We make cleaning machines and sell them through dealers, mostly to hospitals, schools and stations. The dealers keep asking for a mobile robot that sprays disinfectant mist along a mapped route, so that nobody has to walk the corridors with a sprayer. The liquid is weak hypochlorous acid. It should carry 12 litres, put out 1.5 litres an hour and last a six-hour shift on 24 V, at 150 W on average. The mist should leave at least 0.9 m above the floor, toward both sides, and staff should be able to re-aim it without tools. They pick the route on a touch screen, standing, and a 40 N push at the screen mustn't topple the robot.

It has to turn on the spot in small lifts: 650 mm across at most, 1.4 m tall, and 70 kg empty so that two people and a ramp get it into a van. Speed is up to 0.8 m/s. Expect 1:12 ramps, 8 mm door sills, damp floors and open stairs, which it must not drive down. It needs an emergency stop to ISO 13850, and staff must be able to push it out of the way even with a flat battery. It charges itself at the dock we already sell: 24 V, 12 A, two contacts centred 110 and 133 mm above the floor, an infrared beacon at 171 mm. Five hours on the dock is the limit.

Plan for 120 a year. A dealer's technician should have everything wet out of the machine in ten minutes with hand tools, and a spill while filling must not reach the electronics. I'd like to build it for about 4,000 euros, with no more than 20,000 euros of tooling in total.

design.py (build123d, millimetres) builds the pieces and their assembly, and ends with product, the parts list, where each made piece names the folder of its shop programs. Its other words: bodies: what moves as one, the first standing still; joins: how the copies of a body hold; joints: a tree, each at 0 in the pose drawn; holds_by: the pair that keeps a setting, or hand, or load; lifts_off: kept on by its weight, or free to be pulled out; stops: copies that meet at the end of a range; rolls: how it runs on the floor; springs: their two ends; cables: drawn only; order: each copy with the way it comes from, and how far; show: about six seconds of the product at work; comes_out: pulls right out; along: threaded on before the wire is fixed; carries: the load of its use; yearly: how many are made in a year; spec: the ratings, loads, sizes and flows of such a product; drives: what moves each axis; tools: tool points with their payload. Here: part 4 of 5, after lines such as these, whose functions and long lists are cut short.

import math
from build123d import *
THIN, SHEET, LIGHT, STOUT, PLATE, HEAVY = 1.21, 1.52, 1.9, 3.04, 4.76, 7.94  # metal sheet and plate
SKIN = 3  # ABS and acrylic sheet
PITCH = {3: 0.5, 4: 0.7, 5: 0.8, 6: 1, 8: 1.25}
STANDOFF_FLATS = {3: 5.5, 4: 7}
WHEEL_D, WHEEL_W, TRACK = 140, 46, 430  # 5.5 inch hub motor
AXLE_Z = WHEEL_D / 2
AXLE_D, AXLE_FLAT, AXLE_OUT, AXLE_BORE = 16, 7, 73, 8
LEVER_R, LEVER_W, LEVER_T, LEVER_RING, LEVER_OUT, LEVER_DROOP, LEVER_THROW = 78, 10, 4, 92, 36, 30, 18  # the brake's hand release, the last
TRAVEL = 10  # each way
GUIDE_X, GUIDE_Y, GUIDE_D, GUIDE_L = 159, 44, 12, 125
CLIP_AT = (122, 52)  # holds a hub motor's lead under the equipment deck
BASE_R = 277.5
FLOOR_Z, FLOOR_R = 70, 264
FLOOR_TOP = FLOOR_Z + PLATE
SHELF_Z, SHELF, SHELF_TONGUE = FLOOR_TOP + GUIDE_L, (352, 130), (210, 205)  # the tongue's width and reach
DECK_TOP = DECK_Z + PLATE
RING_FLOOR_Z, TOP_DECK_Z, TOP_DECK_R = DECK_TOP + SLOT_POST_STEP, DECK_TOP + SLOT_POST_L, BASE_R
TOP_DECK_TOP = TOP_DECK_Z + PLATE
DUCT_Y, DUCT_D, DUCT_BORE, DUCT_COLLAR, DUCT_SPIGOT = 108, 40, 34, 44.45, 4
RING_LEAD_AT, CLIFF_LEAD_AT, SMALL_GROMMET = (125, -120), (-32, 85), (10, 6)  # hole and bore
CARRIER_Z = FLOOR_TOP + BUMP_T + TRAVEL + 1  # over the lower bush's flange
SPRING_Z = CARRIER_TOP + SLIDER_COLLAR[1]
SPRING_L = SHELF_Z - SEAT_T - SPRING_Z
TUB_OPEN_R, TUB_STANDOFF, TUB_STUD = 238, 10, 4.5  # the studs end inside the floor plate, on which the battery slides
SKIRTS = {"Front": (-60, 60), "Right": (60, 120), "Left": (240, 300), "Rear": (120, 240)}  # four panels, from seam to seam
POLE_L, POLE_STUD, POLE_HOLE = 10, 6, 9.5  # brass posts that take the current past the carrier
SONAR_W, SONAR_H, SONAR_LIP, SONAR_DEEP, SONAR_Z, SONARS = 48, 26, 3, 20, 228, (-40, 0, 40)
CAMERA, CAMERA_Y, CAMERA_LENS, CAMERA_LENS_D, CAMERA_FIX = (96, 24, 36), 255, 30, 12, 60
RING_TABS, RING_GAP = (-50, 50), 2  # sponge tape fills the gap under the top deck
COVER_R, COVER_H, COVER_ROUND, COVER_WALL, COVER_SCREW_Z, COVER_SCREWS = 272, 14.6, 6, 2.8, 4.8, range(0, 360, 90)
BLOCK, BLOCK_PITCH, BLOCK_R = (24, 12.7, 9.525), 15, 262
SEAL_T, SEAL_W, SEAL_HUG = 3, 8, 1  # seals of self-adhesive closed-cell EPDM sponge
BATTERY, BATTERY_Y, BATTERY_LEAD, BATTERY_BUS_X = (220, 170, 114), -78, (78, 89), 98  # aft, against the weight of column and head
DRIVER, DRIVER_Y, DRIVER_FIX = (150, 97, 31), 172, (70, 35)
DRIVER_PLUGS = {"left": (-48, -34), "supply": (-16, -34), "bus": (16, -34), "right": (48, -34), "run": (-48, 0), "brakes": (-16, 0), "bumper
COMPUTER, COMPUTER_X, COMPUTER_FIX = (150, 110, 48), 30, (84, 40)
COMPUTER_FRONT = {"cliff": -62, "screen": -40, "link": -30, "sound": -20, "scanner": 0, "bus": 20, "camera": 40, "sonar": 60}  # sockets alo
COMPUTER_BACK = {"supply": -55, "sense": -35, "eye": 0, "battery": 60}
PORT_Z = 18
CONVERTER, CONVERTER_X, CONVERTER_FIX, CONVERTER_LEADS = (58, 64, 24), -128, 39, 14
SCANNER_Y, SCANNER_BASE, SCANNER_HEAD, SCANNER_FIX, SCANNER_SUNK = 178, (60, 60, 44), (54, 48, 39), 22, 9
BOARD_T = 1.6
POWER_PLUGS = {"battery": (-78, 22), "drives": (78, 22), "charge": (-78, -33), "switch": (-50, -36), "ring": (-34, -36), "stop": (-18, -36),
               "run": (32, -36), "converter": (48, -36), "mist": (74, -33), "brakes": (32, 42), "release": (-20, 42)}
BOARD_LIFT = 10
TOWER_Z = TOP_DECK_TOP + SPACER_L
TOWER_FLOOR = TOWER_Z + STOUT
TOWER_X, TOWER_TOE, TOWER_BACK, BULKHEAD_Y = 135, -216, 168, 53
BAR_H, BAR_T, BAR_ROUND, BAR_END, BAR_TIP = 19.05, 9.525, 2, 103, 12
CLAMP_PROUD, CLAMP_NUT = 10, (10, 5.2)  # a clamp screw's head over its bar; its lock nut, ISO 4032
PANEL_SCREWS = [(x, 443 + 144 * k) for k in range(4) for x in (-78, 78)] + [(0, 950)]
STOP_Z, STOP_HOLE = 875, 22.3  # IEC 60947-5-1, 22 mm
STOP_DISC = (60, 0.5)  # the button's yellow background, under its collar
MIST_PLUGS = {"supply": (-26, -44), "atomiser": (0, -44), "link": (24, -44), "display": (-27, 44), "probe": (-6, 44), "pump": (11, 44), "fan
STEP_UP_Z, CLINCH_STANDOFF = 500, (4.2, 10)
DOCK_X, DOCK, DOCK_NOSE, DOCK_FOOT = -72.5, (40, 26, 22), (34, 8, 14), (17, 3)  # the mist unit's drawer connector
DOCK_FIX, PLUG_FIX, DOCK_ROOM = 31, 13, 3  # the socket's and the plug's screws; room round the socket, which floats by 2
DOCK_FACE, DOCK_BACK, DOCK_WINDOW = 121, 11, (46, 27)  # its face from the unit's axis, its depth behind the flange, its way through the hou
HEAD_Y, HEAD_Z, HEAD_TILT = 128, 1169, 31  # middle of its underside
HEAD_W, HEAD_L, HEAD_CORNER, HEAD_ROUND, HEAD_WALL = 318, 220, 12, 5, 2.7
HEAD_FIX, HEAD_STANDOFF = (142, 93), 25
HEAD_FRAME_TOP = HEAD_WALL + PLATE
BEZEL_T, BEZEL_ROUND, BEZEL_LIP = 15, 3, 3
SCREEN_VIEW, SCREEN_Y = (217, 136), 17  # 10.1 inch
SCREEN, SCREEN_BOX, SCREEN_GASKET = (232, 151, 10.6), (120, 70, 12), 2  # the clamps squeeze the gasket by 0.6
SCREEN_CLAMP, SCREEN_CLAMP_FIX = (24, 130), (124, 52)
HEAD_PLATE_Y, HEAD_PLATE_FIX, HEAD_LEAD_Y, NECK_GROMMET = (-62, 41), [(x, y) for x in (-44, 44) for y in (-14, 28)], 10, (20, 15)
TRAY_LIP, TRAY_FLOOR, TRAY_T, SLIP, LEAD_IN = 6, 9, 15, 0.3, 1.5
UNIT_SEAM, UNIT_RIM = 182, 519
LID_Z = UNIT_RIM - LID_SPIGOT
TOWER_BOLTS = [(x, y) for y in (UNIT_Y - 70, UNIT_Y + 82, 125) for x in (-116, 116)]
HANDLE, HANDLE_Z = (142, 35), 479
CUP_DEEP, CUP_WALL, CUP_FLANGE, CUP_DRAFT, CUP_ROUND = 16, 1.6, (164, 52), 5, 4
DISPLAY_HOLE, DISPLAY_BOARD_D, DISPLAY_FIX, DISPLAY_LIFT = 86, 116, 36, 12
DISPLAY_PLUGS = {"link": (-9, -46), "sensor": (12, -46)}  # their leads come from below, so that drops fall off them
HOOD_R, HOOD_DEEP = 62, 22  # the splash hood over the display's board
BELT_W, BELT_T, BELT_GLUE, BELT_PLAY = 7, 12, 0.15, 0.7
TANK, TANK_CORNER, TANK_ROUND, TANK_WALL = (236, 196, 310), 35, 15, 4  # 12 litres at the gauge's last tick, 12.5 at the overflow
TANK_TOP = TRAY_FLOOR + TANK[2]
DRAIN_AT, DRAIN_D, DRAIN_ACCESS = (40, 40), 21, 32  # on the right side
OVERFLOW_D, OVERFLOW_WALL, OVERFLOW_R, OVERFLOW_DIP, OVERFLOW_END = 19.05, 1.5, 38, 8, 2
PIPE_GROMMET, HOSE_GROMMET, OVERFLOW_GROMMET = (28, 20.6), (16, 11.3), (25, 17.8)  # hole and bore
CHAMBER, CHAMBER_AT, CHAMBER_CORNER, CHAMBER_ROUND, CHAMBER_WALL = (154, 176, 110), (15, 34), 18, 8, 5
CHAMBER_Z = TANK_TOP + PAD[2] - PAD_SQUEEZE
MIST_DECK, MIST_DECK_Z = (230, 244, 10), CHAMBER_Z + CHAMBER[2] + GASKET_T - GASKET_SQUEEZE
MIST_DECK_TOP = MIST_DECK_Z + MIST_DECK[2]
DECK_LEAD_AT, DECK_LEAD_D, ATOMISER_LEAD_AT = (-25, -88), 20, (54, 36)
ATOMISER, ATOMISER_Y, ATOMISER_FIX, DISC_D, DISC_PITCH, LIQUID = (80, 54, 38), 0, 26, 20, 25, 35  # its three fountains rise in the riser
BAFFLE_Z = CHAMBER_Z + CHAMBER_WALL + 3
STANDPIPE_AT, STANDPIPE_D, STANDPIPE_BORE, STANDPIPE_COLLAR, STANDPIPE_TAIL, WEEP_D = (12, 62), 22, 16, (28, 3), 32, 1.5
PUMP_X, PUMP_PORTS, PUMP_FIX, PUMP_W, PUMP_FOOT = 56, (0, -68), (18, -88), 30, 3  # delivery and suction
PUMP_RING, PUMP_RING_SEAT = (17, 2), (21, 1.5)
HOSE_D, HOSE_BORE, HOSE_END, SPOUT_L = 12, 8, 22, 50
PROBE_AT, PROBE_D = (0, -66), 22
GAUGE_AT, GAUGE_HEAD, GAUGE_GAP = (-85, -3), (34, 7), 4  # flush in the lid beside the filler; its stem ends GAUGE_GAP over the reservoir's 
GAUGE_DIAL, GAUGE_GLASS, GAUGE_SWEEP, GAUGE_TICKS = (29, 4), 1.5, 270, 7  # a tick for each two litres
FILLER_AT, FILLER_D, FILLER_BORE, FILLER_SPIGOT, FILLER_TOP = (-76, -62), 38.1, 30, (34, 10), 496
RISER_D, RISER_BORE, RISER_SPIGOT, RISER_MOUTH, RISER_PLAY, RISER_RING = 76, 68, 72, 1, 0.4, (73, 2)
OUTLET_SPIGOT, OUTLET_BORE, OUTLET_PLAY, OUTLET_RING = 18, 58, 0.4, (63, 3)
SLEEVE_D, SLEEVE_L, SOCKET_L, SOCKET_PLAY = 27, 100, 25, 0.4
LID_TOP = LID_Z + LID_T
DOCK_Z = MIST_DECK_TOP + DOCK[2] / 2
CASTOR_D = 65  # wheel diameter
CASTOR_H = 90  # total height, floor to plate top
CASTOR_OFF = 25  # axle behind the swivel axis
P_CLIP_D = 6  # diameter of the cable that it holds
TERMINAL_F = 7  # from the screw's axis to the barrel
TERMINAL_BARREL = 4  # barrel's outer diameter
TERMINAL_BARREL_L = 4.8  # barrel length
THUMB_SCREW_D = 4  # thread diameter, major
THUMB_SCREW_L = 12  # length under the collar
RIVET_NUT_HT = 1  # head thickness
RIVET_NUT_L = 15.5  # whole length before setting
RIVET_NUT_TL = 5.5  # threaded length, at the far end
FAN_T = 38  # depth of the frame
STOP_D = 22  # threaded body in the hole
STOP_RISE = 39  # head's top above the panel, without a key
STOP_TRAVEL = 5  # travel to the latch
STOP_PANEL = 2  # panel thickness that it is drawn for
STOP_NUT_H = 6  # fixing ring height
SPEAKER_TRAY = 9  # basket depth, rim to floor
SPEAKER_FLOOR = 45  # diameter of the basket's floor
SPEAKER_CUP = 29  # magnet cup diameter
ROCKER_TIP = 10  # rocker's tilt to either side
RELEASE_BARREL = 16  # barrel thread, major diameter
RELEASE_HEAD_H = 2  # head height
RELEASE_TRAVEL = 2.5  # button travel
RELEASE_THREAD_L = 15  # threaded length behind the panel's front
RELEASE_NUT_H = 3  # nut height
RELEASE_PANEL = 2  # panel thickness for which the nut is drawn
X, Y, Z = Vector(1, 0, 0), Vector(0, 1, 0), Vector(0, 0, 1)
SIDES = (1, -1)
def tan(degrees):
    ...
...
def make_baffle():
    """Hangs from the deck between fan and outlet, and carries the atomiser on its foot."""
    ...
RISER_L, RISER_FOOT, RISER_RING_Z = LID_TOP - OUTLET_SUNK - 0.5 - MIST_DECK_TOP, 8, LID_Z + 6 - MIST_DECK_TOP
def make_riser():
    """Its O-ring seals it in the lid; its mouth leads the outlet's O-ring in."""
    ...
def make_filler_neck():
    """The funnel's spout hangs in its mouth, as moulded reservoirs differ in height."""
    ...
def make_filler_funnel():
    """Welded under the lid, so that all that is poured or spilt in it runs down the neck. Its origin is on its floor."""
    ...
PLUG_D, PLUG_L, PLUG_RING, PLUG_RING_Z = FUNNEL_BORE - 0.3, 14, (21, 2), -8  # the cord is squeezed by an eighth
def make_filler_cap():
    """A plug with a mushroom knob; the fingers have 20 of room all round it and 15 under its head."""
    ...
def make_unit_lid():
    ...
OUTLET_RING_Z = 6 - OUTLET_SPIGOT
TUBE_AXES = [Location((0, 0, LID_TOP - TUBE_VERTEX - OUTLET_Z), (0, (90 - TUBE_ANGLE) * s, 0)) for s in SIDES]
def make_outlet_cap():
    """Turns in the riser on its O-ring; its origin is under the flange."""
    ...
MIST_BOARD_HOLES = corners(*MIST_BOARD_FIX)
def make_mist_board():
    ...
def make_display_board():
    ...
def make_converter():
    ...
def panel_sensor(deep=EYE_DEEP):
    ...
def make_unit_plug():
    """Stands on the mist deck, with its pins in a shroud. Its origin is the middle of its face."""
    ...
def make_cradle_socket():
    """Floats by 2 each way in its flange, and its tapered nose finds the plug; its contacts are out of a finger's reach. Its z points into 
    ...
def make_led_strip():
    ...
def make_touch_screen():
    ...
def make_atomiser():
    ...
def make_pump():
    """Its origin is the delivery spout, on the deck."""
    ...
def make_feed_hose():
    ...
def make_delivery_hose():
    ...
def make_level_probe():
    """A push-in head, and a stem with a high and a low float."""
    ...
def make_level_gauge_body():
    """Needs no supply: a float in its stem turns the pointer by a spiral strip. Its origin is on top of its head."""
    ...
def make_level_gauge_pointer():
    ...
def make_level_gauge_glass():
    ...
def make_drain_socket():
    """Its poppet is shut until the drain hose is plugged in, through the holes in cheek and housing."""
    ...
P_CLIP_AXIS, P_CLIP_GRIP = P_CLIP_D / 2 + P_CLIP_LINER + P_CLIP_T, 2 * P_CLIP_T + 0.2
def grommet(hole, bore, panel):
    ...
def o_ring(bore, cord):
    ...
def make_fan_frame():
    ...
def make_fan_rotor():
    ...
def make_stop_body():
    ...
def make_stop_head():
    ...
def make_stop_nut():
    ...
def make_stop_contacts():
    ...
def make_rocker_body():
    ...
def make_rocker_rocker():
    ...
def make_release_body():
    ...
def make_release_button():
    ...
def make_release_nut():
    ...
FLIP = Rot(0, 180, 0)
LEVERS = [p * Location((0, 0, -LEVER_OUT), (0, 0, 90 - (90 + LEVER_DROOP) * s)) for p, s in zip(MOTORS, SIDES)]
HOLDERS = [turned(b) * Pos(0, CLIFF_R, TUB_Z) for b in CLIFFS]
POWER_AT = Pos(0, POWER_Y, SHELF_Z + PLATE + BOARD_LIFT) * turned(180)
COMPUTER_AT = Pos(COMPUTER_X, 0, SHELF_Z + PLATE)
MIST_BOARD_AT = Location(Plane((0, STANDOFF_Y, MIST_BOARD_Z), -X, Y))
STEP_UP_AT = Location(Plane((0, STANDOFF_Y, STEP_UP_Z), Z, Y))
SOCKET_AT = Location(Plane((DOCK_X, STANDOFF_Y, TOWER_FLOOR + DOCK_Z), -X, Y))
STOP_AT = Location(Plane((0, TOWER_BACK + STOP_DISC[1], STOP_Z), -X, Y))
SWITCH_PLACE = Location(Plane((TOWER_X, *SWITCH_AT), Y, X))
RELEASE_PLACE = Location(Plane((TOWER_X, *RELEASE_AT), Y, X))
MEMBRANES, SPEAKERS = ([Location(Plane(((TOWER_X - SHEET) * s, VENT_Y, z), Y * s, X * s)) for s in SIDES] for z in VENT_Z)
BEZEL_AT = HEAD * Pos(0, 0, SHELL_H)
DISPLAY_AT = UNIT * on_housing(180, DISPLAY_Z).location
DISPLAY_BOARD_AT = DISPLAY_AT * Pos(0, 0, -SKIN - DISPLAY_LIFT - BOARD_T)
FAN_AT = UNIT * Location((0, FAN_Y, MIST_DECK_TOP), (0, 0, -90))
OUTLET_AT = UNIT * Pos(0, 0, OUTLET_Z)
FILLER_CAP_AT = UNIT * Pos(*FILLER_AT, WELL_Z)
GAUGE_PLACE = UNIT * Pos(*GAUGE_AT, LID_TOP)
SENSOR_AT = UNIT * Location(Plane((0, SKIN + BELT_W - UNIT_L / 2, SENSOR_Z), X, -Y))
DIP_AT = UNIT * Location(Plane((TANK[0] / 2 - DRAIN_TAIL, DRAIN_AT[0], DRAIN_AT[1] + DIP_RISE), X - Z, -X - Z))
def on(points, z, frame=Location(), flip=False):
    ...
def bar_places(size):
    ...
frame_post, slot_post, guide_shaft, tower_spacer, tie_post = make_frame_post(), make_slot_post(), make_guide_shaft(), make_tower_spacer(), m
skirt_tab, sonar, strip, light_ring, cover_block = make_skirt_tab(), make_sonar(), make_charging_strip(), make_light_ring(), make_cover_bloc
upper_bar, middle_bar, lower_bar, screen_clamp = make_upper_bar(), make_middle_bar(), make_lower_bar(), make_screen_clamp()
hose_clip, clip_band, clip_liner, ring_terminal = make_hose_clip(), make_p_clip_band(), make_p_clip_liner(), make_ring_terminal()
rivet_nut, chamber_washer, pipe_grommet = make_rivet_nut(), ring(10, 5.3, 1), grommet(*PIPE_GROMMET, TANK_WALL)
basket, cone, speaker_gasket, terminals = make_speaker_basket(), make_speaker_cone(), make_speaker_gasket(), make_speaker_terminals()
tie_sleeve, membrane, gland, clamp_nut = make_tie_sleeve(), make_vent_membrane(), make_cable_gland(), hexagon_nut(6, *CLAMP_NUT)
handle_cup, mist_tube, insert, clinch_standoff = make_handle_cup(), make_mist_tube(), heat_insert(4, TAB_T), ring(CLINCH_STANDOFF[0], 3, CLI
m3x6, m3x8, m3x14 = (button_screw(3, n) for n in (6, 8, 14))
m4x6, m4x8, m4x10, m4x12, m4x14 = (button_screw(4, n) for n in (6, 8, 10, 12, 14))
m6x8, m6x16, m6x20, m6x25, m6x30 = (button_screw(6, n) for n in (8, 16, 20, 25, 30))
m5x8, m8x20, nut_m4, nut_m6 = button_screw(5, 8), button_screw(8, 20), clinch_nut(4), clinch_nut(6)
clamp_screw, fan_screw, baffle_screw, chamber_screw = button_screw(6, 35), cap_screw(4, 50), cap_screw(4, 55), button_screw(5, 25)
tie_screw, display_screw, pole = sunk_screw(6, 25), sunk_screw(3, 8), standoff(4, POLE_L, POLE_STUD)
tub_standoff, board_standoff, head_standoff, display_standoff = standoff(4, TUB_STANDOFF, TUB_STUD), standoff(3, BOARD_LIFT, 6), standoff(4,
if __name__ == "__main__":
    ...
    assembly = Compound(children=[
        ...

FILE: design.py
        Pos(0, DUCT_Y, DECK_TOP) * make_cable_duct(),  # Cable duct-1
        Pos(0, 0, RING_FLOOR_Z) * make_ring_floor(),  # Ring floor-1
        Pos(*RING_LEAD_AT, RING_FLOOR_Z) * grommet(*SMALL_GROMMET, LIGHT),  # Ring grommet-1
        Pos(0, 0, RING_FLOOR_Z + LIGHT) * make_led_strip(),  # LED strip-1
        *[turned(b) * Pos(0, 0, RING_FLOOR_Z + LIGHT) * light_ring for b in (0, 180)],  # Light ring
        *[p * m4x8 for p in on(RING_HOLES, RING_FLOOR_Z, flip=True)],  # Ring screw
        Pos(0, 0, TOP_DECK_Z - RING_GAP) * ring(2 * BASE_R, 2 * (BASE_R - SKIN), SEAL_T),  # Ring seal-1
        Pos(0, 0, TOP_DECK_Z) * make_top_deck(),  # Top deck-1
        *[p * nut_m6 for p in on(TOWER_BOLTS, TOP_DECK_Z, flip=True)],  # Deck nut
        *[turned(b) * Pos(0, BLOCK_R, TOP_DECK_TOP) * cover_block for b in COVER_SCREWS],  # Cover block
        *[p * m3x14 for p in on(BLOCK_HOLES, TOP_DECK_TOP + BLOCK[2])],  # Block screw
        Pos(0, 0, TOP_DECK_TOP + COVER_H - COVER_WALL - SEAL_T) * make_cover_seal(),  # Cover seal-1
        Pos(0, 0, TOP_DECK_TOP + COVER_H) * FLIP * make_top_cover(),  # Top cover-1
        *[turned(b) * aim((0, COVER_R, TOP_DECK_TOP + COVER_SCREW_Z), Y) * m3x14 for b in COVER_SCREWS],  # Cover screw
        *[p * tower_spacer for p in on(TOWER_BOLTS, TOP_DECK_TOP)],  # Tower spacer
        Pos(0, 0, TOWER_Z) * make_cradle_floor(),  # Cradle floor-1
        Location() * make_right_cheek(),  # Right cheek-1
        Location() * make_left_cheek(),  # Left cheek-1
        Location() * make_bulkhead(),  # Bulkhead-1
        Location((0, PANEL_Y, PANEL_SCREWS[-1][1]), (90, 0, 0)) * make_neck_brace(),  # Neck brace-1
        HEAD * Pos(0, 0, -STOUT) * make_head_plate(),  # Head plate-1
        *[p * nut_m4 for p in on(HEAD_PLATE_FIX, -STOUT, HEAD, flip=True)],  # Neck nut
        *[aim((x, PANEL_Y - SHEET, z), -Y) * nut_m4 for x, z in PANEL_SCREWS],  # Panel nut
        *[aim((x, BULKHEAD_Y, z), Y) * clinch_standoff for x, z in STANDOFFS],  # Bulkhead standoff
        *[p * m6x30 for p in on(TOWER_BOLTS, TOWER_FLOOR)],  # Tower bolt
        *[p * upper_bar for p in bar_places("upper")],  # Upper bar
        *[p * middle_bar for p in bar_places("middle")],  # Middle bar
        *[p * lower_bar for p in bar_places("lower")],  # Lower bar
        *[aim(((TOWER_X - SHEET) * s, y, z), -X * s) * m4x6 for s in SIDES for y, z in BAR_SCREWS],  # Bar screw
        *[aim(((TOWER_X + BAR_T + CLAMP_PROUD) * s, y, z), X * s) * clamp_screw for s in SIDES for y, z in CLAMP_SCREWS],  # Clamp screw
        *[aim(((TOWER_X + BAR_T) * s, y, z), X * s) * clamp_nut for s in SIDES for y, z in CLAMP_SCREWS],  # Clamp nut
        *[p * membrane for p in MEMBRANES],  # Vent membrane
        *[p * basket for p in SPEAKERS],  # Speaker basket
        *[p * cone for p in SPEAKERS],  # Speaker cone
        *[p * speaker_gasket for p in SPEAKERS],  # Speaker gasket
        *[p * terminals for p in SPEAKERS],  # Speaker terminals
        SWITCH_PLACE * make_rocker_body(),  # Main switch body-1
        SWITCH_PLACE * make_rocker_rocker(),  # Main switch rocker-1
        RELEASE_PLACE * make_release_body(),  # Brake release body-1
        RELEASE_PLACE * make_release_button(),  # Brake release button-1
        RELEASE_PLACE * Pos(0, 0, RELEASE_PANEL - SHEET) * make_release_nut(),  # Brake release nut-1
        SOCKET_AT * make_cradle_socket(),  # Cradle socket-1
        SOCKET_AT * Pos(0, 0, -CLINCH_STANDOFF[1] - SEAL_T) * make_socket_seal(),  # Socket seal-1
        *[p * m3x8 for p in on([(DOCK_FIX * s, 0) for s in SIDES], DOCK_FOOT[1], SOCKET_AT)],  # Socket screw
        MIST_BOARD_AT * make_mist_board(),  # Mist board-1
        *[p * m3x6 for p in on(MIST_BOARD_HOLES, BOARD_T, MIST_BOARD_AT)],  # Mist board screw
        STEP_UP_AT * make_converter(),  # Step-up converter-1
        *[p * m3x8 for p in on([(0, CONVERTER_FIX * s) for s in SIDES], 3, STEP_UP_AT)],  # Step-up screw
        Location((0, TOWER_BACK, 0), (90, 0, 0)) * make_back_panel(),  # Back panel-1
        *[aim((x, TOWER_BACK, z), Y) * m4x8 for x, z in PANEL_SCREWS],  # Panel screw
        STOP_AT * make_stop_body(),  # Emergency stop body-1
        STOP_AT * make_stop_head(),  # Emergency stop head-1
        STOP_AT * Pos(0, 0, -STOP_DISC[1]) * ring(STOP_DISC[0], STOP_HOLE, STOP_DISC[1]),  # Stop disc-1
        STOP_AT * Pos(0, 0, STOP_PANEL - SHEET - STOP_DISC[1]) * make_stop_nut(),  # Emergency stop nut-1
        STOP_AT * make_stop_contacts(),  # Emergency stop contacts-1
        HEAD * Pos(0, HEAD_LEAD_Y, -STOUT) * grommet(*NECK_GROMMET, STOUT),  # Neck grommet-1
        HEAD * make_head_shell(),  # Head shell-1
        HEAD * Pos(0, 0, HEAD_WALL) * make_head_frame(),  # Head frame-1
        *[p * m4x14 for p in on(HEAD_PLATE_FIX, HEAD_FRAME_TOP, HEAD)],  # Neck screw
        BEZEL_AT * make_bezel(),  # Bezel-1
        BEZEL_AT * Pos(0, SCREEN_Y, BEZEL_T - BEZEL_LIP - SCREEN_GASKET) * make_screen_gasket(),  # Screen gasket-1
        BEZEL_AT * Pos(0, SCREEN_Y, 0) * make_touch_screen(),  # Touch screen-1
        *[BEZEL_AT * Pos(0, SCREEN_Y, -LIGHT) * turned(b) * Pos(SCREEN_CLAMP_FIX[0], 0) * screen_clamp for b in (0, 180)],  # Screen clamp
        *[p * m4x10 for p in on(CLAMP_HOLES, -LIGHT, BEZEL_AT, flip=True)],  # Screen screw
        *[p * head_standoff for p in on(corners(*HEAD_FIX), 0, BEZEL_AT, flip=True)],  # Head standoff
        *[p * m4x12 for p in on(corners(*HEAD_FIX), 0, HEAD, flip=True)],  # Head screw
        UNIT * make_drip_tray(),  # Drip tray-1
        *[p * tie_post for p in on(TIES, TRAY_T, UNIT)],  # Tie post
        *[p * tie_screw for p in on(TIES, 0, UNIT, flip=True) + on(TIES, LID_TOP, UNIT)],  # Tie screw
        UNIT * Pos(0, 0, TRAY_FLOOR) * make_reservoir(),  # Reservoir-1
        UNIT * aim((TANK[0] / 2, *DRAIN_AT), X) * make_drain_socket(),  # Drain socket-1
        DIP_AT * make_dip_tube(),  # Dip tube-1
        UNIT * Pos(*OVERFLOW_AT, TANK_TOP - TANK_WALL) * grommet(*OVERFLOW_GROMMET, TANK_WALL),  # Overflow grommet-1
        UNIT * Pos(*SUMP_AT, OVERFLOW_END) * make_overflow_pipe(),  # Overflow pipe-1
        *[p * pipe_grommet for p in on((PROBE_AT, STANDPIPE_AT, GAUGE_AT), TANK_TOP - TANK_WALL, UNIT)],  # Pipe grommet
        UNIT * Pos(*FEED_AT, TANK_TOP - TANK_WALL) * grommet(*HOSE_GROMMET, TANK_WALL),  # Hose grommet-1
        UNIT * Pos(*PROBE_AT, TANK_TOP + 2) * make_level_probe(),  # Level probe-1
        UNIT * Pos(*PAD_AT, TANK_TOP) * make_chamber_pad(),  # Chamber pad-1
        UNIT * Pos(*CHAMBER_AT, CHAMBER_Z) * make_mist_chamber(),  # Mist chamber-1
        UNIT * Pos(*STANDPIPE_AT, CHAMBER_Z + CHAMBER_WALL) * make_standpipe(),  # Standpipe-1
        UNIT * Pos(*STANDPIPE_AT, RETURN_Z) * make_return_tube(),  # Return tube-1
        *[p * rivet_nut for p in on(CHAMBER_SCREWS, CHAMBER_Z + CHAMBER[2], UNIT)],  # Chamber nut
        *[p * chamber_washer for p in on(CHAMBER_SCREWS, CHAMBER_Z + CHAMBER[2] + RIVET_NUT_HT, UNIT)],  # Chamber washer
        UNIT * Pos(*CHAMBER_AT, CHAMBER_Z + CHAMBER[2]) * make_chamber_gasket(),  # Chamber gasket-1
        UNIT * Pos(0, 0, MIST_DECK_Z) * make_mist_deck(),  # Mist deck-1
        *[p * tie_sleeve for p in on(TIES, MIST_DECK_TOP, UNIT)],  # Tie sleeve
        *[p * chamber_screw for p in on(CHAMBER_SCREWS, MIST_DECK_TOP, UNIT)],  # Chamber screw
        UNIT * Pos(0, 0, BAFFLE_Z) * make_baffle(),  # Baffle-1
        *[p * nut_m4 for p in on(FAN_HOLES[2:], MIST_DECK_Z - THIN, UNIT, flip=True)],  # Baffle nut
        UNIT * Pos(0, ATOMISER_Y, BAFFLE_Z + THIN) * make_atomiser(),  # Atomiser-1
        *[p * m4x8 for p in on([(ATOMISER_FIX * s, ATOMISER_Y) for s in SIDES], BAFFLE_Z, UNIT, flip=True)],  # Atomiser screw
        UNIT * Pos(*ATOMISER_LEAD_AT, MIST_DECK_TOP) * gland,  # Atomiser gland-1
        FAN_AT * make_fan_frame(),  # Fan frame-1
        FAN_AT * make_fan_rotor(),  # Fan rotor-1
        *[p * fan_screw for p in on(FAN_HOLES[:2], MIST_DECK_TOP + FAN_T, UNIT)],  # Fan screw
        *[p * baffle_screw for p in on(FAN_HOLES[2:], MIST_DECK_TOP + FAN_T, UNIT)],  # Baffle screw
        UNIT * Pos(*SPOUT_AT, MIST_DECK_TOP - PUMP_RING_SEAT[1] / 2) * o_ring(*PUMP_RING),  # Pump O-ring-1
        UNIT * Pos(*SPOUT_AT, MIST_DECK_TOP) * make_pump(),  # Pump-1
        *[p * m4x12 for p in on(PUMP_HOLES, MIST_DECK_TOP + PUMP_FOOT, UNIT)],  # Pump screw
        UNIT * Pos(*FEED_AT, HOSE_END) * make_feed_hose(),  # Feed hose-1
        UNIT * Pos(*SPOUT_AT, MIST_DECK_TOP - 2 - SPOUT_L) * make_delivery_hose(),  # Delivery hose-1
        *[UNIT * Pos(PUMP_X, y, MIST_DECK_Z - 4) * hose_clip for y in PUMP_PORTS],  # Hose clip
        UNIT * Pos(0, 0, MIST_DECK_TOP) * make_riser(),  # Riser-1
        UNIT * Pos(0, 0, MIST_DECK_TOP + RISER_RING_Z) * o_ring(*RISER_RING),  # Riser O-ring-1
        UNIT * Pos(DOCK_X, DOCK_FACE, DOCK_Z) * make_unit_plug(),  # Unit plug-1
        *[p * m4x12 for p in on(DOCK_HOLES, MIST_DECK_TOP + DOCK_FOOT[1], UNIT)],  # Plug screw
        UNIT * Pos(*FILLER_AT, TANK_TOP) * make_filler_neck(),  # Filler neck-1
        UNIT * make_lower_housing(),  # Lower housing-1
        UNIT * Pos(0, 0, UNIT_SEAM - BELT_T / 2) * make_housing_belt(),  # Housing belt-1
        *[p * display_screw for p in on(DISPLAY_HOLES, 0, DISPLAY_AT)],  # Display screw
        *[p * display_standoff for p in on(DISPLAY_HOLES, BOARD_T, DISPLAY_BOARD_AT)],  # Display standoff
        DISPLAY_BOARD_AT * make_display_board(),  # Display board-1
        *[p * m3x6 for p in on(DISPLAY_HOLES, 0, DISPLAY_BOARD_AT, flip=True)],  # Display board screw
        DISPLAY_AT * make_display_lens(),  # Display lens-1
        DISPLAY_AT * Pos(0, 0, -SKIN - HOOD_DEEP) * make_display_hood(),  # Display hood-1
        UNIT * make_upper_housing(),  # Upper housing-1
        UNIT * make_housing_collar(),  # Housing collar-1
        *[UNIT * on_housing(b, HANDLE_Z, SKIN + CUP_DEEP + CUP_WALL).location * handle_cup for b in (90, 180, 270)],  # Handle cup
        SENSOR_AT * Pos(0, 0, -SKIN) * make_sensor_tab(),  # Sensor tab-1
        SENSOR_AT * panel_sensor(),  # Humidity sensor-1
        UNIT * Pos(0, 0, LID_Z) * make_unit_lid(),  # Unit lid-1
        GAUGE_PLACE * make_level_gauge_body(),  # Level gauge body-1
        GAUGE_PLACE * make_level_gauge_pointer(),  # Level gauge pointer-1
        GAUGE_PLACE * make_level_gauge_glass(),  # Level gauge glass-1
        FILLER_CAP_AT * make_filler_funnel(),  # Filler funnel-1
        FILLER_CAP_AT * make_filler_cap(),  # Filler cap-1
        FILLER_CAP_AT * Pos(0, 0, PLUG_RING_Z) * o_ring(*PLUG_RING),  # Filler O-ring-1
        OUTLET_AT * make_outlet_cap(),  # Outlet cap-1
        OUTLET_AT * Pos(0, 0, OUTLET_RING_Z) * o_ring(*OUTLET_RING),  # Outlet O-ring-1
        *[OUTLET_AT * axis * Pos(0, 0, SLEEVE_L - SOCKET_L) * mist_tube for axis in TUBE_AXES],  # Mist tube
    ])


# ---------------------------------------------------------------- product
def made(name, material, finish, **more):
    return {name: {"folder": name.lower().replace(" ", "_"), "material": material, "finish": finish, **more}}


def bought(name, what, material, finish, grams, **more):
    return {name: {"bought": what, "material": material, "finish": finish, "grams": grams, **more}}


def standard(what, *names, material="stainless steel 304", **more):
    return {name: {"bought": what, "material": material, **more} for name in names}


def thread(d, start, end, male=False, pitch=None):
    return {"male": male, "d": d, "pitch": pitch or PITCH[d], "from": list(start), "to": list(end)}


def hexagon(name, d, length, stud, grams):
    threads = [thread(d, (0, 0, length), (0, 0, length - 2 * d)), thread(d, (0, 0, -1.5 * PITCH[d]), (0, 0, -stud), True) if stud else thread(d, (0, 0, 0), (0, 0, 2 * d))]
    what = f"male-female hexagon standoff M{d} x {length} + {stud}" if stud else f"hexagon standoff M{d} x {length}, female-female"
    return bought(name, f"{what}, {STANDOFF_FLATS[d]} across flats, brass", "brass", "brass", grams, threads=threads)


def copies(name, first=1, last=None):
    """Copies 1 to first, or first to last."""
    return [f"{name}-{k}" for k in (range(first, last + 1) if last else range(1, first + 1))]


def put(names, way=None, travel=40):
    names = [names] if isinstance(names, str) else names
    return {"put": names, "from": list(way), "travel": travel} if way is not None else {"put": names}


def led_in(names, *moves):
    return {"put": names, "path": [list(move) for move in moves]}


def group(name, steps, way, travel):
    return [{"group": name, "steps": steps}, put("@" + name, way, travel)]


def spot(frame, *point):
    return (frame * Pos(*point)).position


def lead(d, *route, finish="black rubber", moving=None):
    """A cable through the corners of route, which are rounded to four diameters; its first bend may ride on a moving body."""
    points = [Vector(p) for p in route]
    ways = [(b - a).normalized() for a, b in zip(points, points[1:])]
    through = [(points[0], ways[0])]
    for corner, before, after in zip(points[1:], ways, ways[1:]):
        back = 4 * d * tan(before.get_angle(after) / 2)
        through += [(corner - before * back, before), (corner + after * back, after)]
    through.append((points[-1], ways[-1]))
    return {"d": d, "finish": finish, "through": [[moving if moving and k < 3 else "chassis", [round(v, 2) for v in p], [round(v, 4) for v in way]] for k, (p, way) in enumerate(through)]}


def from_plug(frame, at, rise):
    """The first two points of a lead that leaves a board's upright socket."""
    return spot(frame, *at, BOARD_T + 1), spot(frame, *at, rise)

def power_plug(name, z):
    return from_plug(POWER_AT, POWER_PLUGS[name], z - POWER_AT.position.Z)


def mist_plug(name, rise=28):
    return from_plug(MIST_BOARD_AT, MIST_PLUGS[name], rise)


def driver_plug(name, z):
    x, y = DRIVER_PLUGS[name]
    return (x, DRIVER_Y + y, z), (x, DRIVER_Y + y, FLOOR_TOP + DRIVER[2] + 8)


def strip_lead(terminal, pole, colour):
    """With a bow that lets the rear skirt stand clear while it is unplugged."""
    start = spot(terminal, TERMINAL_F + TERMINAL_BARREL_L, 0, TERMINAL_BARREL / 2)
    plug = from_plug(POWER_AT, (POWER_PLUGS["charge"][0] - 2.5 * pole, POWER_PLUGS["charge"][1]), 40)
    x = 44 + 6 * pole
    return lead(3.5, start, (x, start.Y, start.Z), (x, -205, start.Z + 15), (x, -245, 200), (x, -215, plug[1].Z), *plug[::-1], finish=colour)


def motor_lead(name, side):
    """Out of the hollow axle, in a bow that takes up the suspension's travel, and through the P-clip."""
    x, z = CLIP_AT[0] * side, SHELF_Z - P_CLIP_AXIS
    return lead(P_CLIP_D, ((TRACK / 2 - AXLE_OUT + 6) * side, 0, AXLE_Z), (x, 0, AXLE_Z), (x, 0, 110), (x, -30, 150), (x, 0, z), (x, 100, z), *driver_plug(name, 165), moving=f"{name} carrier")


def port(name, y):
    x, side = (COMPUTER_FRONT[name], 1) if name in COMPUTER_FRONT else (COMPUTER_BACK[name], -1)
    return spot(COMPUTER_AT, x, (COMPUTER[1] / 2 + 6) * side, PORT_Z), spot(COMPUTER_AT, x, y, PORT_Z)


def sonar_lead(bearing, x, depth):
    return [spot(on_skirt(bearing, SONAR_Z).location, x, 0, 0.5 - z) for z in (SONAR_DEEP, depth)]


def speaker_lead(k, x, depth=SPEAKER_TRAY + 1.3):
    return spot(SPEAKERS[k], x, -(SPEAKER_FLOOR + SPEAKER_CUP) / 4, -depth)


def up_the_duct(x, y, low, high):
    return (x, DUCT_Y + y, low), (x, DUCT_Y + y, high)


def to_socket(x, z, depth):
    """The last two points of a lead that ends in the back of the cradle's socket."""
    return spot(SOCKET_AT, -x, z, depth), spot(SOCKET_AT, -x, z, DOCK_BACK)


def up_the_column(name, x, z, rise):
    """From a socket of the mist board to the cradle's socket."""
    (start, out), (turn, end) = mist_plug(name, rise), to_socket(x, z, rise + 14)
    return start, out, out + Z * 32, turn - Z * 36, turn, end


def from_unit_plug(x, z, y):
    return in_unit((DOCK_X + x, DOCK_FACE - DOCK[1], DOCK_Z + z), (DOCK_X + x, y, DOCK_Z + z))


def in_tub(bearing):
    return Vector(*polar(FLOOR_R - 3, bearing), FLOOR_Z - 3)


def cliff_lead(k, side):
    """Up from a cliff sensor through the tub's floor, and into its rim; side is 1 toward the next sensor."""
    start = spot(HOLDERS[k], 1.5 * side, 0, -0.4)
    return start, Vector(start.X, start.Y, FLOOR_Z - 3), in_tub(CLIFFS[k] + 5.5 * side)


def round_the_tub(k):
    """From one cliff sensor to the next, outside the wheels."""
    first, last = CLIFFS[k] + 5.5, CLIFFS[k + 1] - 5.5
    sides = math.ceil((last - first) / 14)
    return *cliff_lead(k, 1), *[in_tub(first + (last - first) * n / sides) for n in range(1, sides)], *cliff_lead(k + 1, -1)[::-1]


def in_unit(*points):
    return [spot(UNIT, *p) for p in points]


def display_plug(name):
    x, y = DISPLAY_PLUGS[name]
    return [spot(DISPLAY_BOARD_AT, x, y - down, BOARD_T + 3) for down in (28, 3)]


ALU, STEEL, WHITE, BLACK = "aluminium 6061-T6", "steel DC01", "white paint", "black paint"
HUB_MOTOR = "brushless hub motor 5.5 inch, 24 V 150 W, 5 N m, direct drive, with spring-applied brake 4 N m 24 V and its latching hand release, Hall sensors and 1024 line encoder"
CASTOR = "swivel castor, top plate 60 x 60, 65 x 25 polyurethane, 50 kg"
STOP = "emergency stop button 22 mm, 30 mm head, twist release, 2 NC"
ROCKER = "round rocker switch, hole 20, on-off, 10 A 250 V"
RELEASE = "panel push button 16 mm, momentary, flush, 3 A"
GAUGE = "spiral float level gauge, push-in, 22 mm stem, 510 long, PP"
FAN = "axial high-pressure fan 60 x 60 x 38 with potted brushless motor, IP68, 24 V 7 W, 65 m3/h, 200 Pa"
P_CLIP = "P-clip 6 mm, band 12 wide, rubber-lined steel, M5"
SPEAKER = "small loudspeaker 57 x 17, polyester cone, 4 ohm, 1 W"
WHEELS = [(1, "right", 1), (2, "left", -1)]
HEAD_UP = Vector(0, math.sin(math.radians(HEAD_TILT)), math.cos(math.radians(HEAD_TILT)))
PORT_LEVEL = COMPUTER_AT.position.Z + PORT_Z
OVER_COMPUTER = 272
BATTERY_BACK, BATTERY_LEVEL = BATTERY_Y - BATTERY[1] / 2 - 8, FLOOR_TOP + BATTERY_LEAD[1]
TANK_LITRES = 12


def motor_parts(k):
    return [f"Hub motor {part}-{k}" for part in ("rotor", "cover", "brake disc", "tyre")] + copies("Hub motor bearing", 2 * k - 1, 2 * k)


def drive_steps(k, name):
    pair = (2 * k - 1, 2 * k)
    return group(f"{name} drive", [
        put(f"Wheel carrier-{k}"), put(copies("Guide sleeve", *pair), Z), put(copies("Guide bush", *pair), -Z), put(copies("Guide bush", *(n + 4 for n in pair)), Z),
        put([f"Hub motor stator-{k}", f"Hub motor encoder-{k}", f"Hub motor brake-{k}", f"Hub motor release lever-{k}", *motor_parts(k)], -Z, 60),
        put(f"Axle cap-{k}", -Z), put(copies("Axle screw", *pair), -Z)], Z, 170)


def tab_steps(first, insert_from=-Z):
    return [step for k in (first, first + 1) for step in (put(f"Skirt tab-{k}", Z, 30), put(f"Tab insert-{k}", insert_from, 20))]


product = {
    "name": "Mist disinfection mobile robot",
    "yearly": 120,
    "pieces": {
        **made("Floor plate", "mild steel S235", BLACK), **made("Frame post", ALU, "aluminium"), **made("Slot post", ALU, BLACK),
        **made("Castor mount", "mild steel S235", "zinc steel"), **made("Castor spacer", ALU, "aluminium"), **made("Cliff holder", "PA12", "black plastic"),
        **made("Deck seal", "foam", "black foam"), **made("Socket seal", "foam", "black foam"), **made("Tie sleeve", ALU, "aluminium"),
        **made("Equipment deck", ALU, "aluminium"), **made("Scanner deck", ALU, BLACK), **made("Ring floor", "aluminium 5052-H32", BLACK), **made("Top deck", ALU, BLACK),
        **made("Cable duct", "acetal (POM)", "black plastic"), **made("Tower spacer", ALU, "aluminium"), **made("Spill pipe", "PVC", "black plastic"), **made("Cover seal", "foam", "black foam"),
        **made("Battery bracket", STEEL, "zinc steel"), **made("Battery rail", STEEL, "zinc steel"), **made("Battery pad", "foam", "black foam"), **made("Scanner hanger", STEEL, "zinc steel"),
        **made("Wheel carrier", ALU, "aluminium"), **made("Guide sleeve", ALU, "aluminium"), **made("Axle cap", "mild steel S235", "zinc steel"), **made("Bump washer", "rubber NR", "black rubber"),
        **made("Wheel spring", "spring steel", "steel"), **made("Spring seat", "acetal (POM)", "black plastic"),
        **made("Lower tub", "ABS", "#77868a plastic"), **made("Front skirt", "ABS", "white plastic"), **made("Rear skirt", "ABS", "white plastic"),
        **made("Right skirt", "ABS", "white plastic"), **made("Left skirt", "ABS", "white plastic"), **made("Skirt tab", "ABS", "white plastic"),
        **made("Camera window", "acrylic", "#2a2624 plastic"), **made("Charging strip", "brass C360", "brass"), **made("Strip carrier", "acetal (POM)", "black plastic"),
        **made("Light ring", "acrylic", "#d5d0ff plastic"), **made("Top cover", "ABS", "white plastic"), **made("Cover block", ALU, "aluminium"),
        **made("Cradle floor", "mild steel S235", WHITE), **made("Right cheek", STEEL, WHITE), **made("Left cheek", STEEL, WHITE), **made("Bulkhead", STEEL, WHITE),
        **made("Neck brace", STEEL, WHITE), **made("Head plate", "mild steel S235", WHITE), **made("Back panel", STEEL, WHITE),
        **made("Upper bar", ALU, WHITE), **made("Middle bar", ALU, WHITE), **made("Lower bar", ALU, WHITE),
        **made("Head shell", "ABS", "white plastic"), **made("Head frame", ALU, "aluminium"), **made("Bezel", "ABS", "white plastic"),
        **made("Screen gasket", "foam", "black foam"), **made("Screen clamp", "aluminium 5052-H32", "aluminium"),
        **made("Drip tray", "HDPE", "white plastic"), **made("Tie post", ALU, "aluminium"), **made("Reservoir", "HDPE", "#e6e8e0 plastic"), **made("Chamber pad", "foam", "black foam"),
        **made("Mist chamber", "HDPE", "#e6e8e0 plastic"), **made("Standpipe", "HDPE", "white plastic"), **made("Chamber gasket", "foam", "black foam"),
        **made("Mist deck", "PP", "grey plastic"), **made("Baffle", "stainless steel 316", "stainless steel"), **made("Riser", "PP", "grey plastic"), **made("Filler neck", "HDPE", "white plastic"),
        **made("Overflow pipe", "stainless steel 316", "stainless steel"), **made("Return tube", "HDPE", "white plastic"), **made("Dip tube", "HDPE", "white plastic"),
        **made("Filler funnel", "PP", "#26282c plastic"), **made("Housing collar", "ABS", "white plastic"), **made("Sensor tab", "ABS", "black plastic"),
        **made("Lower housing", "ABS", "white plastic"), **made("Upper housing", "ABS", "white plastic"), **made("Housing belt", "ABS", "white plastic"), **made("Handle cup", "ABS", "black plastic"),
        **made("Display lens", "acrylic", "#101014 plastic"), **made("Display hood", "ABS", "white plastic"), **made("Unit lid", "PP", "#26282c plastic"), **made("Filler cap", "PP", "#26282c plastic"),
        **made("Outlet cap", "PA12", "#46525a paint"), **made("Mist tube", "PVC", "white plastic"),
        **made("Power board", "FR4", "green"), **made("Mist board", "FR4", "green"), **made("Display board", "FR4", "black"),
        **bought("Hub motor stator", HUB_MOTOR, "steel and copper", "steel", 1150), **bought("Hub motor encoder", HUB_MOTOR, "FR4", "green plastic", 8),
        **bought("Hub motor rotor", HUB_MOTOR, "aluminium, steel and magnets", BLACK, 900), **bought("Hub motor cover", HUB_MOTOR, "aluminium", BLACK, 130),
        **bought("Hub motor brake", HUB_MOTOR, "steel and copper", BLACK, 620), **bought("Hub motor brake disc", HUB_MOTOR, "steel with friction linings", "steel", 40),
        **bought("Hub motor bearing", HUB_MOTOR, "steel", "steel", 39), **bought("Hub motor tyre", HUB_MOTOR, "rubber", "black rubber", 260),
        **bought("Hub motor release lever", HUB_MOTOR, "steel", BLACK, 45),
        **bought("Castor plate", CASTOR, "zinc steel", "zinc steel", 86), **bought("Castor fork", CASTOR, "zinc steel", "zinc steel", 115),
        **bought("Castor wheel", CASTOR, "polyurethane on pp", "black rubber", 70),
        **bought("Guide shaft", "linear shaft 12 f7 x 125, hardened and ground, M6 in both ends", "hardened steel", "chrome", 105,
                 threads=[thread(6, (0, 0, 0), (0, 0, 14)), thread(6, (0, 0, GUIDE_L), (0, 0, GUIDE_L - 14))]),
        **bought("Guide bush", "flanged composite bush 12 x 14 x 12, flange 20", "mild steel strip with sintered bronze and PTFE lining", "tin-plated steel", 4.88),
        **bought("Battery", "lithium battery pack 24 V 45 Ah with pull handle, protection board, thermistor and charge gauge on CAN", "lithium cells", "#1c62c4 plastic", 7600),
        **bought("Motor driver", "two-channel hub motor servo driver 24 V, 15 A a channel and 30 A at peak, CAN, with two stop inputs and two brake outputs", "aluminium", BLACK, 430),
        **bought("Computer", "fanless navigation computer 12 V 25 W with Wi-Fi, CAN, 24 V inputs and outputs, amplifier and inertial sensor", "aluminium", "dark grey paint", 1100),
        **bought("Converter", "potted DC converter 24 V to 12 V 10 A", "aluminium", "aluminium", 170),
        **bought("Step-up converter", "potted DC converter 24 V to 48 V 2 A", "aluminium", "aluminium", 170),
        **bought("Laser scanner", "laser scanner 270 degrees 25 m, 12 V 4 W", "pc", "black plastic", 230,
                 threads=[thread(4, (x, y, 0), (x, y, 8)) for x, y in corners(SCANNER_FIX, SCANNER_FIX)]),
        **bought("Depth camera", "depth camera, USB 5 V 2 W", "aluminium", "grey paint", 110,
                 threads=[thread(4, (CAMERA_FIX / 2 * s, 0, CAMERA[2] / 2), (CAMERA_FIX / 2 * s, 0, CAMERA[2] / 2 - 8)) for s in SIDES]),
        **bought("Sonar", "ultrasonic range sensor 0.25 to 2.5 m, RS485, 12 V, with adhesive rim", "abs", "#3a3836 plastic", 22),
        **bought("Cliff sensor", "infrared time-of-flight cliff sensor 20 to 300 mm, RS485, 10 mm panel hole, 12 V", "abs", "#3a3836 plastic", 4),
        **bought("Safety edge", "safety edge 25 x 15, 620 long, normally closed, self-adhesive, 24 V", "rubber EPDM", "black rubber", 170),
        **bought("Unit plug", "drawer connector plug, 16 poles, 5 A, with foot", "pbt, glass-filled", "black plastic", 28),
        **bought("Cradle socket", "drawer connector socket, 16 poles, 5 A, floating flange", "pbt, glass-filled", "black plastic", 42),
        **bought("Docking eye", "infrared docking receiver, 10 mm panel hole, 5 V", "abs", "#3a3836 plastic", 4),
        **bought("Humidity sensor", "humidity and temperature sensor, I2C, 10 mm panel hole, 5 V", "abs", "#3a3836 plastic", 4),
        **bought("LED strip", "side-emitting LED strip 24 V 8 W, blue, self-adhesive", "polyimide", "#6070ff plastic", 40),
        **bought("Speaker basket", SPEAKER, "zinc steel", "zinc steel", 48.9), **bought("Speaker cone", SPEAKER, "polyester film", "black", 0.65, flexible=True),
        **bought("Speaker gasket", SPEAKER, "grey board", "grey", 0.5), **bought("Speaker terminals", SPEAKER, "epoxy board with solder pads", "green", 0.13),
        **bought("Touch screen", "touch screen 10.1 inch, 1280 x 800, 12 V 6 W, with controller", "glass and steel", "#0c1020 plastic", 520),
        **bought("Atomiser", "ultrasonic atomiser, three 20 mm discs, 1.7 MHz, 48 V 80 W, 1.5 l/h, with dry-run and temperature cut-out", "stainless steel 316", "stainless steel", 330,
                 threads=[thread(4, (ATOMISER_FIX * s, 0, 0), (ATOMISER_FIX * s, 0, 8)) for s in SIDES]),
        **bought("Pump", "self-priming diaphragm pump 24 V 5 W, 0.3 l/min, FKM valves", "pp", "black plastic", 140),
        **bought("Feed hose", "hose 8 x 12, FKM", "rubber FKM", "black rubber", 48), **bought("Delivery hose", "hose 8 x 12, FKM", "rubber FKM", "black rubber", 6),
        **bought("Hose clip", "crimp sleeve for a 12 mm hose, stainless", "stainless steel 316", "stainless steel", 1.5),
        **bought("Level probe", "float level switch, two floats, PP, 22 mm push-in head", "pp", "white plastic", 45),
        **bought("Level gauge body", GAUGE, "pp", "white plastic", 95), **bought("Level gauge pointer", GAUGE, "pp", "red plastic", 0.1), **bought("Level gauge glass", GAUGE, "pc", "clear", 1.2),
        **bought("Vent membrane", "self-adhesive vent membrane 62 mm, water-repellent polyester mesh, 20 micron", "polyester", "white plastic", 0.6),
        **bought("Ring seal", "self-adhesive sealing tape 3 x 3, closed-cell EPDM sponge", "foam", "black foam", 3),
        **bought("Drain socket", "flush hose coupling socket with shut-off valve and weld flange, HDPE, FKM seal", "HDPE", "grey plastic", 10),
        **bought("Chamber nut", "blind rivet nut M5, flat head, sheet 3-5.5, stainless", "stainless steel 316", "stainless steel", 2.2,
                 threads=[thread(5, (0, 0, RIVET_NUT_HT - RIVET_NUT_L + RIVET_NUT_TL), (0, 0, RIVET_NUT_HT - RIVET_NUT_L))]),
        **bought("P-clip band", P_CLIP, "zinc steel", "zinc steel", 4.4), **bought("P-clip liner", P_CLIP, "rubber", "black rubber", 0.7, flexible=True),
        **bought("Ring terminal", "crimp ring terminal M4, bare, 1.5-2.5 mm2", "copper, tinned", "tin", 0.74),
        **bought("Terminal washer", "spring lock washer M4, DIN 127 B, 4.1 x 7.6 x 0.9", "zinc steel", "zinc steel", 0.186),
        **bought("Service screw", "knurled thumb screw M4 x 12, with collar, head 16 x 9.5", "stainless steel 303", "blackened steel", 8.7, threads=[thread(THUMB_SCREW_D, (0, 0, 0), (0, 0, -THUMB_SCREW_L), True)]),
        **bought("Fan frame", FAN, "pbt, glass-filled", "black plastic", 85), **bought("Fan rotor", FAN, "pbt, glass-filled, on a steel ring magnet", "dark grey plastic", 40),
        **bought("Emergency stop body", STOP, "pa6", "black plastic", 14, threads=[thread(STOP_D, (0, 0, -13), (0, 0, -0.5), True, 1.5)]),
        **bought("Emergency stop head", STOP, "pa6", "red plastic", 9), **bought("Stop disc", "yellow background disc 60 mm for a 22 mm emergency stop, 0.5 mm thick, self-adhesive", "polyester", "yellow plastic", 1.6), **bought("Emergency stop contacts", STOP, "pa6", "grey plastic", 28),
        **bought("Emergency stop nut", STOP, "pa6", "grey plastic", 4, threads=[thread(STOP_D, (0, 0, -STOP_PANEL - STOP_NUT_H), (0, 0, -STOP_PANEL), False, 1.5)]),
        **bought("Main switch body", ROCKER, "pa6", "black plastic", 4.1), **bought("Main switch rocker", ROCKER, "pc", "black plastic", 1.6),
        **bought("Brake release body", RELEASE, "stainless steel 304", "stainless steel", 13.7, threads=[thread(RELEASE_BARREL, (0, 0, 0), (0, 0, -RELEASE_THREAD_L), True, 1)]),
        **bought("Brake release button", RELEASE, "stainless steel 304", "stainless steel", 2.3),
        **bought("Brake release nut", RELEASE, "nickel brass", "nickel", 2.4, threads=[thread(RELEASE_BARREL, (0, 0, -RELEASE_PANEL), (0, 0, -RELEASE_PANEL - RELEASE_NUT_H), False, 1)]),
        **bought("Deck grommet", "rubber grommet for a 10 mm hole, 10 x 6, 5 mm panel", "rubber", "black rubber", 1),
        **bought("Ring grommet", "rubber grommet for a 10 mm hole, 10 x 6, 2 mm panel", "rubber", "black rubber", 1),
        **bought("Pipe grommet", "tank seal grommet for a 28 mm hole and a 22 mm pipe, 4 mm wall, FKM", "rubber FKM", "black rubber", 4),
        **bought("Hose grommet", "tank seal grommet for a 16 mm hole and a 12 mm hose, 4 mm wall, FKM", "rubber FKM", "black rubber", 2),
        **bought("Neck grommet", "rubber grommet for a 20 mm hole, 20 x 15, 3 mm panel, push-in", "rubber", "black rubber", 2),
        **bought("Overflow grommet", "tank seal grommet for a 25 mm hole and a 19 mm pipe, 4 mm wall, FKM", "rubber FKM", "black rubber", 4),
        **bought("Spill grommet", "rubber grommet for a 36 mm hole and a 28 mm pipe, 5 mm panel, EPDM", "rubber EPDM", "black rubber", 6),
        **standard("ORING 21x2", "Filler O-ring", material="rubber FKM"), **standard("ORING 63x3", "Outlet O-ring", material="rubber FKM"), **standard("ORING 73x2", "Riser O-ring", material="rubber FKM"),
        **standard("ORING 17x2", "Pump O-ring", material="rubber FKM"), **standard("GLAND M12", "Atomiser gland", material="PVDF", finish="white plastic"),
        **standard("GLAND M12", "Deck gland", material="pa6", finish="black plastic"), **standard("ISO4032 M6", "Clamp nut", finish="blackened steel"),
        **hexagon("Tub standoff", 4, TUB_STANDOFF, TUB_STUD, 3.2), **hexagon("Board standoff", 3, BOARD_LIFT, 6, 2.2), **hexagon("Strip post", 4, POLE_L, POLE_STUD, 3.4),
        **hexagon("Head standoff", 4, HEAD_STANDOFF, 8, 9), **hexagon("Display standoff", 3, DISPLAY_LIFT, 0, 2.1),
        **standard("ISO7380 M3x6 with nylon patch", "Power board screw", "Mist board screw", "Display board screw"), **standard("ISO7380 M3x8 with nylon patch", "Converter screw", "Step-up screw", "Socket screw"),
        **standard("ISO7380 M3x14 with nylon patch", "Block screw", "Cover screw", finish="blackened steel"),
        **standard("ISO7380 M4x6 with nylon patch", "Hanger screw", "Bar screw"), **standard("ISO7380 M4x14 with nylon patch", "Neck screw"),
        **standard("ISO7380 M4x8 with nylon patch", "Driver screw", "Computer screw", "Hanger floor screw", "Panel screw", "Ring screw", finish="blackened steel"),
        **standard("ISO7380 M4x8 with nylon patch", "Atomiser screw", material="stainless steel 316"), **standard("ISO7380 M4x8", "Terminal screw"),
        **standard("ISO7380 M4x10 with nylon patch", "Camera screw", "Strip screw", "Screen screw", finish="blackened steel"),
        **standard("ISO7380 M4x12 with nylon patch", "Skirt screw", "Tub screw", "Pump screw", "Plug screw", "Head screw", finish="blackened steel"),
        **standard("ISO7380 M6x8 with nylon patch", "Castor screw"), **standard("ISO7380 M6x25 with nylon patch", "Mount screw"),
        **standard("ISO7380 M5x8 with nylon patch", "Bracket screw", "Clip screw"), **standard("ISO7380 M6x16 with nylon patch", "Guide screw"),
        **standard("ISO7380 M6x20 with nylon patch", "Axle screw"), **standard("ISO7380 M6x30 with nylon patch", "Tower bolt"), **standard("ISO7380 M8x20 with nylon patch", "Frame screw", "Slot post screw", finish="blackened steel"),
        **standard("ISO7380 M6x35", "Clamp screw", finish="blackened steel"), **standard("ISO4762 M4x50 with nylon patch", "Fan screw", material="stainless steel 316"),
        **standard("ISO4762 M4x55 with nylon patch", "Baffle screw", material="stainless steel 316"), **standard("ISO7380 M5x25 with nylon patch", "Chamber screw", material="stainless steel 316"),
        **standard("ISO7089 M5", "Chamber washer", material="stainless steel 316"),
        **standard("ISO10642 M6x25 with nylon patch", "Tie screw", material="stainless steel 316"), **standard("ISO10642 M3x8 with nylon patch", "Display screw"),
        **standard("INSERT M4x8", "Tab insert", material="brass"), **standard("CLINCH M6", "Deck nut"), **standard("CLINCH M4", "Panel nut", "Neck nut"),
        **standard("CLINCH M4", "Baffle nut", material="age-hardened stainless steel A286"), **standard("STANDOFF M3x10", "Bulkhead standoff"),
    },
    "bodies": {
        "chassis": ["Floor plate-1"],
        **{f"{name} carrier": [f"Wheel carrier-{k}", f"Axle cap-{k}", f"Hub motor stator-{k}", f"Hub motor encoder-{k}", f"Hub motor brake-{k}", *copies("Axle screw", 2 * k - 1, 2 * k),
                               *copies("Guide sleeve", 2 * k - 1, 2 * k), *copies("Guide bush", 2 * k - 1, 2 * k), *copies("Guide bush", 2 * k + 3, 2 * k + 4)] for k, name, _ in WHEELS},
        **{f"{name} wheel": motor_parts(k) for k, name, _ in WHEELS},
        **{f"{name} release lever": [f"Hub motor release lever-{k}"] for k, name, _ in WHEELS},
        **{f"castor {part} {k}": [f"Castor {part}-{k}"] for k in range(1, 5) for part in ("fork", "wheel")},
        "outlet": ["Outlet cap-1", "Outlet O-ring-1", *copies("Mist tube", 2)],
        "filler cap": ["Filler cap-1", "Filler O-ring-1"],
        "fan rotor": ["Fan rotor-1"], "stop head": ["Emergency stop head-1"], "rocker": ["Main switch rocker-1"],
        "release button": ["Brake release button-1"], "gauge pointer": ["Level gauge pointer-1"],
    },
    "joins": [
        *[[f"Guide sleeve-{k}", f"Wheel carrier-{(k + 1) // 2}", "press"] for k in range(1, 5)],
        *[[f"Guide bush-{n + k}", f"Guide sleeve-{k}", "press"] for n in (0, 4) for k in range(1, 5)],
        *[[f"Bump washer-{n + k}", f"Guide shaft-{k}", "press"] for n in (0, 4) for k in range(1, 5)],  # rubber, stretched over the shaft
        *[[f"Battery pad-{k}", f"Battery bracket-{k}", "glue"] for k in (1, 2)],  # self-adhesive
        *[[f"Skirt tab-{2 * k + n}", f"{name} skirt-1", "glue"] for k, name in enumerate(SKIRTS) for n in (1, 2)],  # solvent cement
        *[[f"Skirt tab-{k + 8}", f"Light ring-{(k + 1) // 2}", "glue"] for k in range(1, 5)],  # acrylic cement
        *[[f"Tab insert-{k}", f"Skirt tab-{k}", "press"] for k in range(1, 13)],  # knurled, and melted in
        *[[name, "Front skirt-1", "glue"] for name in ("Camera window-1", *copies("Sonar", 3))],
        *[[name, "Rear skirt-1", "glue"] for name in ("Docking eye-1", *copies("Charging strip", 2))],  # adhesive tape
        ["Safety edge-1", "Lower tub-1", "glue"], *[[f"Cliff sensor-{k}", f"Cliff holder-{k}", "glue"] for k in range(1, len(CLIFFS) + 1)],  # adhesive tape; epoxy
        ["Spill pipe-1", "Spill grommet-1", "press"], ["Overflow pipe-1", "Overflow grommet-1", "press"],  # pushed into rubber
        ["LED strip-1", "Ring floor-1", "glue"], ["Cover seal-1", "Top cover-1", "glue"], ["Deck seal-1", "Scanner deck-1", "glue"], ["Socket seal-1", "Bulkhead-1", "glue"],  # self-adhesive
        *[["Ring seal-1", name, "glue"] for name in copies("Light ring", 2)],  # self-adhesive
        ["Vent membrane-1", "Right cheek-1", "glue"], ["Vent membrane-2", "Left cheek-1", "glue"],  # self-adhesive
        *[[name, "Top deck-1", "press"] for name in copies("Deck nut", 6)],
        *[[name, f"{side} cheek-1", "weld"] for side in ("Right", "Left") for name in ("Cradle floor-1", "Bulkhead-1", "Neck brace-1", "Head plate-1")],  # TIG, dressed
        ["Bulkhead-1", "Cradle floor-1", "weld"],
        *[[f"Panel nut-{k}", "Right cheek-1" if x > 0 else "Left cheek-1" if x else "Neck brace-1", "press"] for k, (x, _) in enumerate(PANEL_SCREWS, 1)],
        *[[name, "Bulkhead-1", "press"] for name in copies("Bulkhead standoff", len(STANDOFFS))], *[[name, "Head plate-1", "press"] for name in copies("Neck nut", 4)],
        ["Speaker gasket-1", "Right cheek-1", "glue"], ["Speaker gasket-2", "Left cheek-1", "glue"], ["Main switch body-1", "Right cheek-1", "snap"],
        ["Screen gasket-1", "Bezel-1", "glue"], ["Stop disc-1", "Back panel-1", "glue"],
        ["Filler neck-1", "Reservoir-1", "weld"], ["Standpipe-1", "Mist chamber-1", "weld"], ["Return tube-1", "Standpipe-1", "weld"],  # spin-welded
        ["Riser-1", "Mist deck-1", "weld"], ["Filler funnel-1", "Unit lid-1", "weld"],  # spin-welded
        ["Dip tube-1", "Drain socket-1", "weld"], ["Drain socket-1", "Reservoir-1", "weld"],  # on a hot plate
        ["Level probe-1", "Pipe grommet-1", "press"], ["Level gauge body-1", "Pipe grommet-3", "press"],  # pushed into rubber
        *[[name, "Mist chamber-1", "crimp"] for name in copies("Chamber nut", 4)],  # set as blind rivets
        *[[name, "Baffle-1", "press"] for name in copies("Baffle nut", 2)],
        ["Feed hose-1", "Pump-1", "press"], ["Delivery hose-1", "Pump-1", "press"],
        ["Hose clip-1", "Delivery hose-1", "crimp"], ["Hose clip-2", "Feed hose-1", "crimp"],
        ["Housing belt-1", "Lower housing-1", "glue"], ["Display lens-1", "Lower housing-1", "glue"], ["Display hood-1", "Lower housing-1", "glue"],
        ["Sensor tab-1", "Housing belt-1", "glue"], ["Humidity sensor-1", "Sensor tab-1", "glue"],
        *[[name, wall, "glue"] for name in copies("Handle cup", 3) for wall in ("Upper housing-1", "Housing collar-1")], ["Housing collar-1", "Upper housing-1", "glue"],  # solvent cement
        *[[name, "Outlet cap-1", "glue"] for name in copies("Mist tube", 2)],  # epoxy
    ],
    "joints": [
        *[{"name": f"{name} suspension", "type": "slide", "on": "chassis", "moves": f"{name} carrier", "at": [GUIDE_X * s, GUIDE_Y, CARRIER_Z], "axis": [0, 0, 1], "range": [-TRAVEL, TRAVEL]} for _, name, s in WHEELS],
        *[{"name": f"{name} wheel", "type": "hinge", "on": f"{name} carrier", "moves": f"{name} wheel", "at": [TRACK / 2 * s, 0, AXLE_Z], "axis": [-1, 0, 0]} for _, name, s in WHEELS],
        *[{"name": f"{name} hand release", "type": "hinge", "on": f"{name} carrier", "moves": f"{name} release lever", "at": list(LEVERS[k - 1].position), "axis": [1, 0, 0], "range": [0, LEVER_THROW],
           "holds_by": [f"Hub motor release lever-{k}", f"Hub motor brake-{k}"]} for k, name, _ in WHEELS],
        *[{"name": f"castor swivel {k}", "type": "hinge", "on": "chassis", "moves": f"castor fork {k}", "at": [x, y, CASTOR_H], "axis": [0, 0, 1]} for k, (x, y) in enumerate(CASTORS, 1)],
        *[{"name": f"castor wheel {k}", "type": "hinge", "on": f"castor fork {k}", "moves": f"castor wheel {k}", "at": [x, y - CASTOR_OFF, CASTOR_D / 2], "axis": [-1, 0, 0]} for k, (x, y) in enumerate(CASTORS, 1)],
        {"name": "outlet", "type": "hinge", "on": "chassis", "moves": "outlet", "at": list(OUTLET_AT.position), "axis": [0, 0, 1], "lifts_off": True, "holds_by": ["Outlet O-ring-1", "Riser-1"]},
        {"name": "filler cap", "type": "slide", "on": "chassis", "moves": "filler cap", "at": list(FILLER_CAP_AT.position), "axis": [0, 0, 1], "range": [0, PLUG_L + 5],
         "comes_out": True, "holds_by": ["Filler O-ring-1", "Filler funnel-1"]},
        {"name": "mist fan", "type": "hinge", "on": "chassis", "moves": "fan rotor", "at": list(FAN_AT.position), "axis": [0, 0, 1]},
        {"name": "emergency stop", "type": "slide", "on": "chassis", "moves": "stop head", "at": [0, TOWER_BACK + STOP_DISC[1] + STOP_RISE, STOP_Z], "axis": [0, -1, 0], "range": [0, STOP_TRAVEL]},
        {"name": "main switch", "type": "hinge", "on": "chassis", "moves": "rocker", "at": list(SWITCH_PLACE.position), "axis": [0, -1, 0], "range": [0, 2 * ROCKER_TIP]},
        {"name": "brake release", "type": "slide", "on": "chassis", "moves": "release button", "at": list(spot(RELEASE_PLACE, 0, 0, RELEASE_HEAD_H)), "axis": [-1, 0, 0], "range": [0, RELEASE_TRAVEL]},
        {"name": "level gauge", "type": "hinge", "on": "chassis", "moves": "gauge pointer", "at": list(GAUGE_PLACE.position), "axis": [0, 0, 1], "range": [0, GAUGE_SWEEP], "holds_by": "load"},
    ],
    "stops": [
        *[{"joint": f"{name} suspension", "at": -TRAVEL, "between": [f"Guide bush-{2 * k}", f"Bump washer-{2 * k}"]} for k, name, _ in WHEELS],
        *[{"joint": f"{name} suspension", "at": TRAVEL, "between": [f"Guide bush-{2 * k + 4}", f"Bump washer-{2 * k + 4}"]} for k, name, _ in WHEELS],
    ],
    "springs": [{"copy": f"Wheel spring-{k}", "from": ["right carrier" if x > 0 else "left carrier", [x, y, SPRING_Z]], "to": ["chassis", [x, y, SPRING_Z + SPRING_L]]} for k, (x, y) in enumerate(GUIDES, 1)],
    "drives": [
        *[{"joint": f"{name} wheel", "by": [f"Hub motor stator-{k}", f"Hub motor rotor-{k}"], "rated": 5, "peak": 10, "speed": 1200, "brake": True} for k, name, _ in WHEELS],
        {"joint": "mist fan", "by": ["Fan frame-1", "Fan rotor-1"], "rated": 0.004, "peak": 0.007, "speed": 54000, "brake": False},
    ],
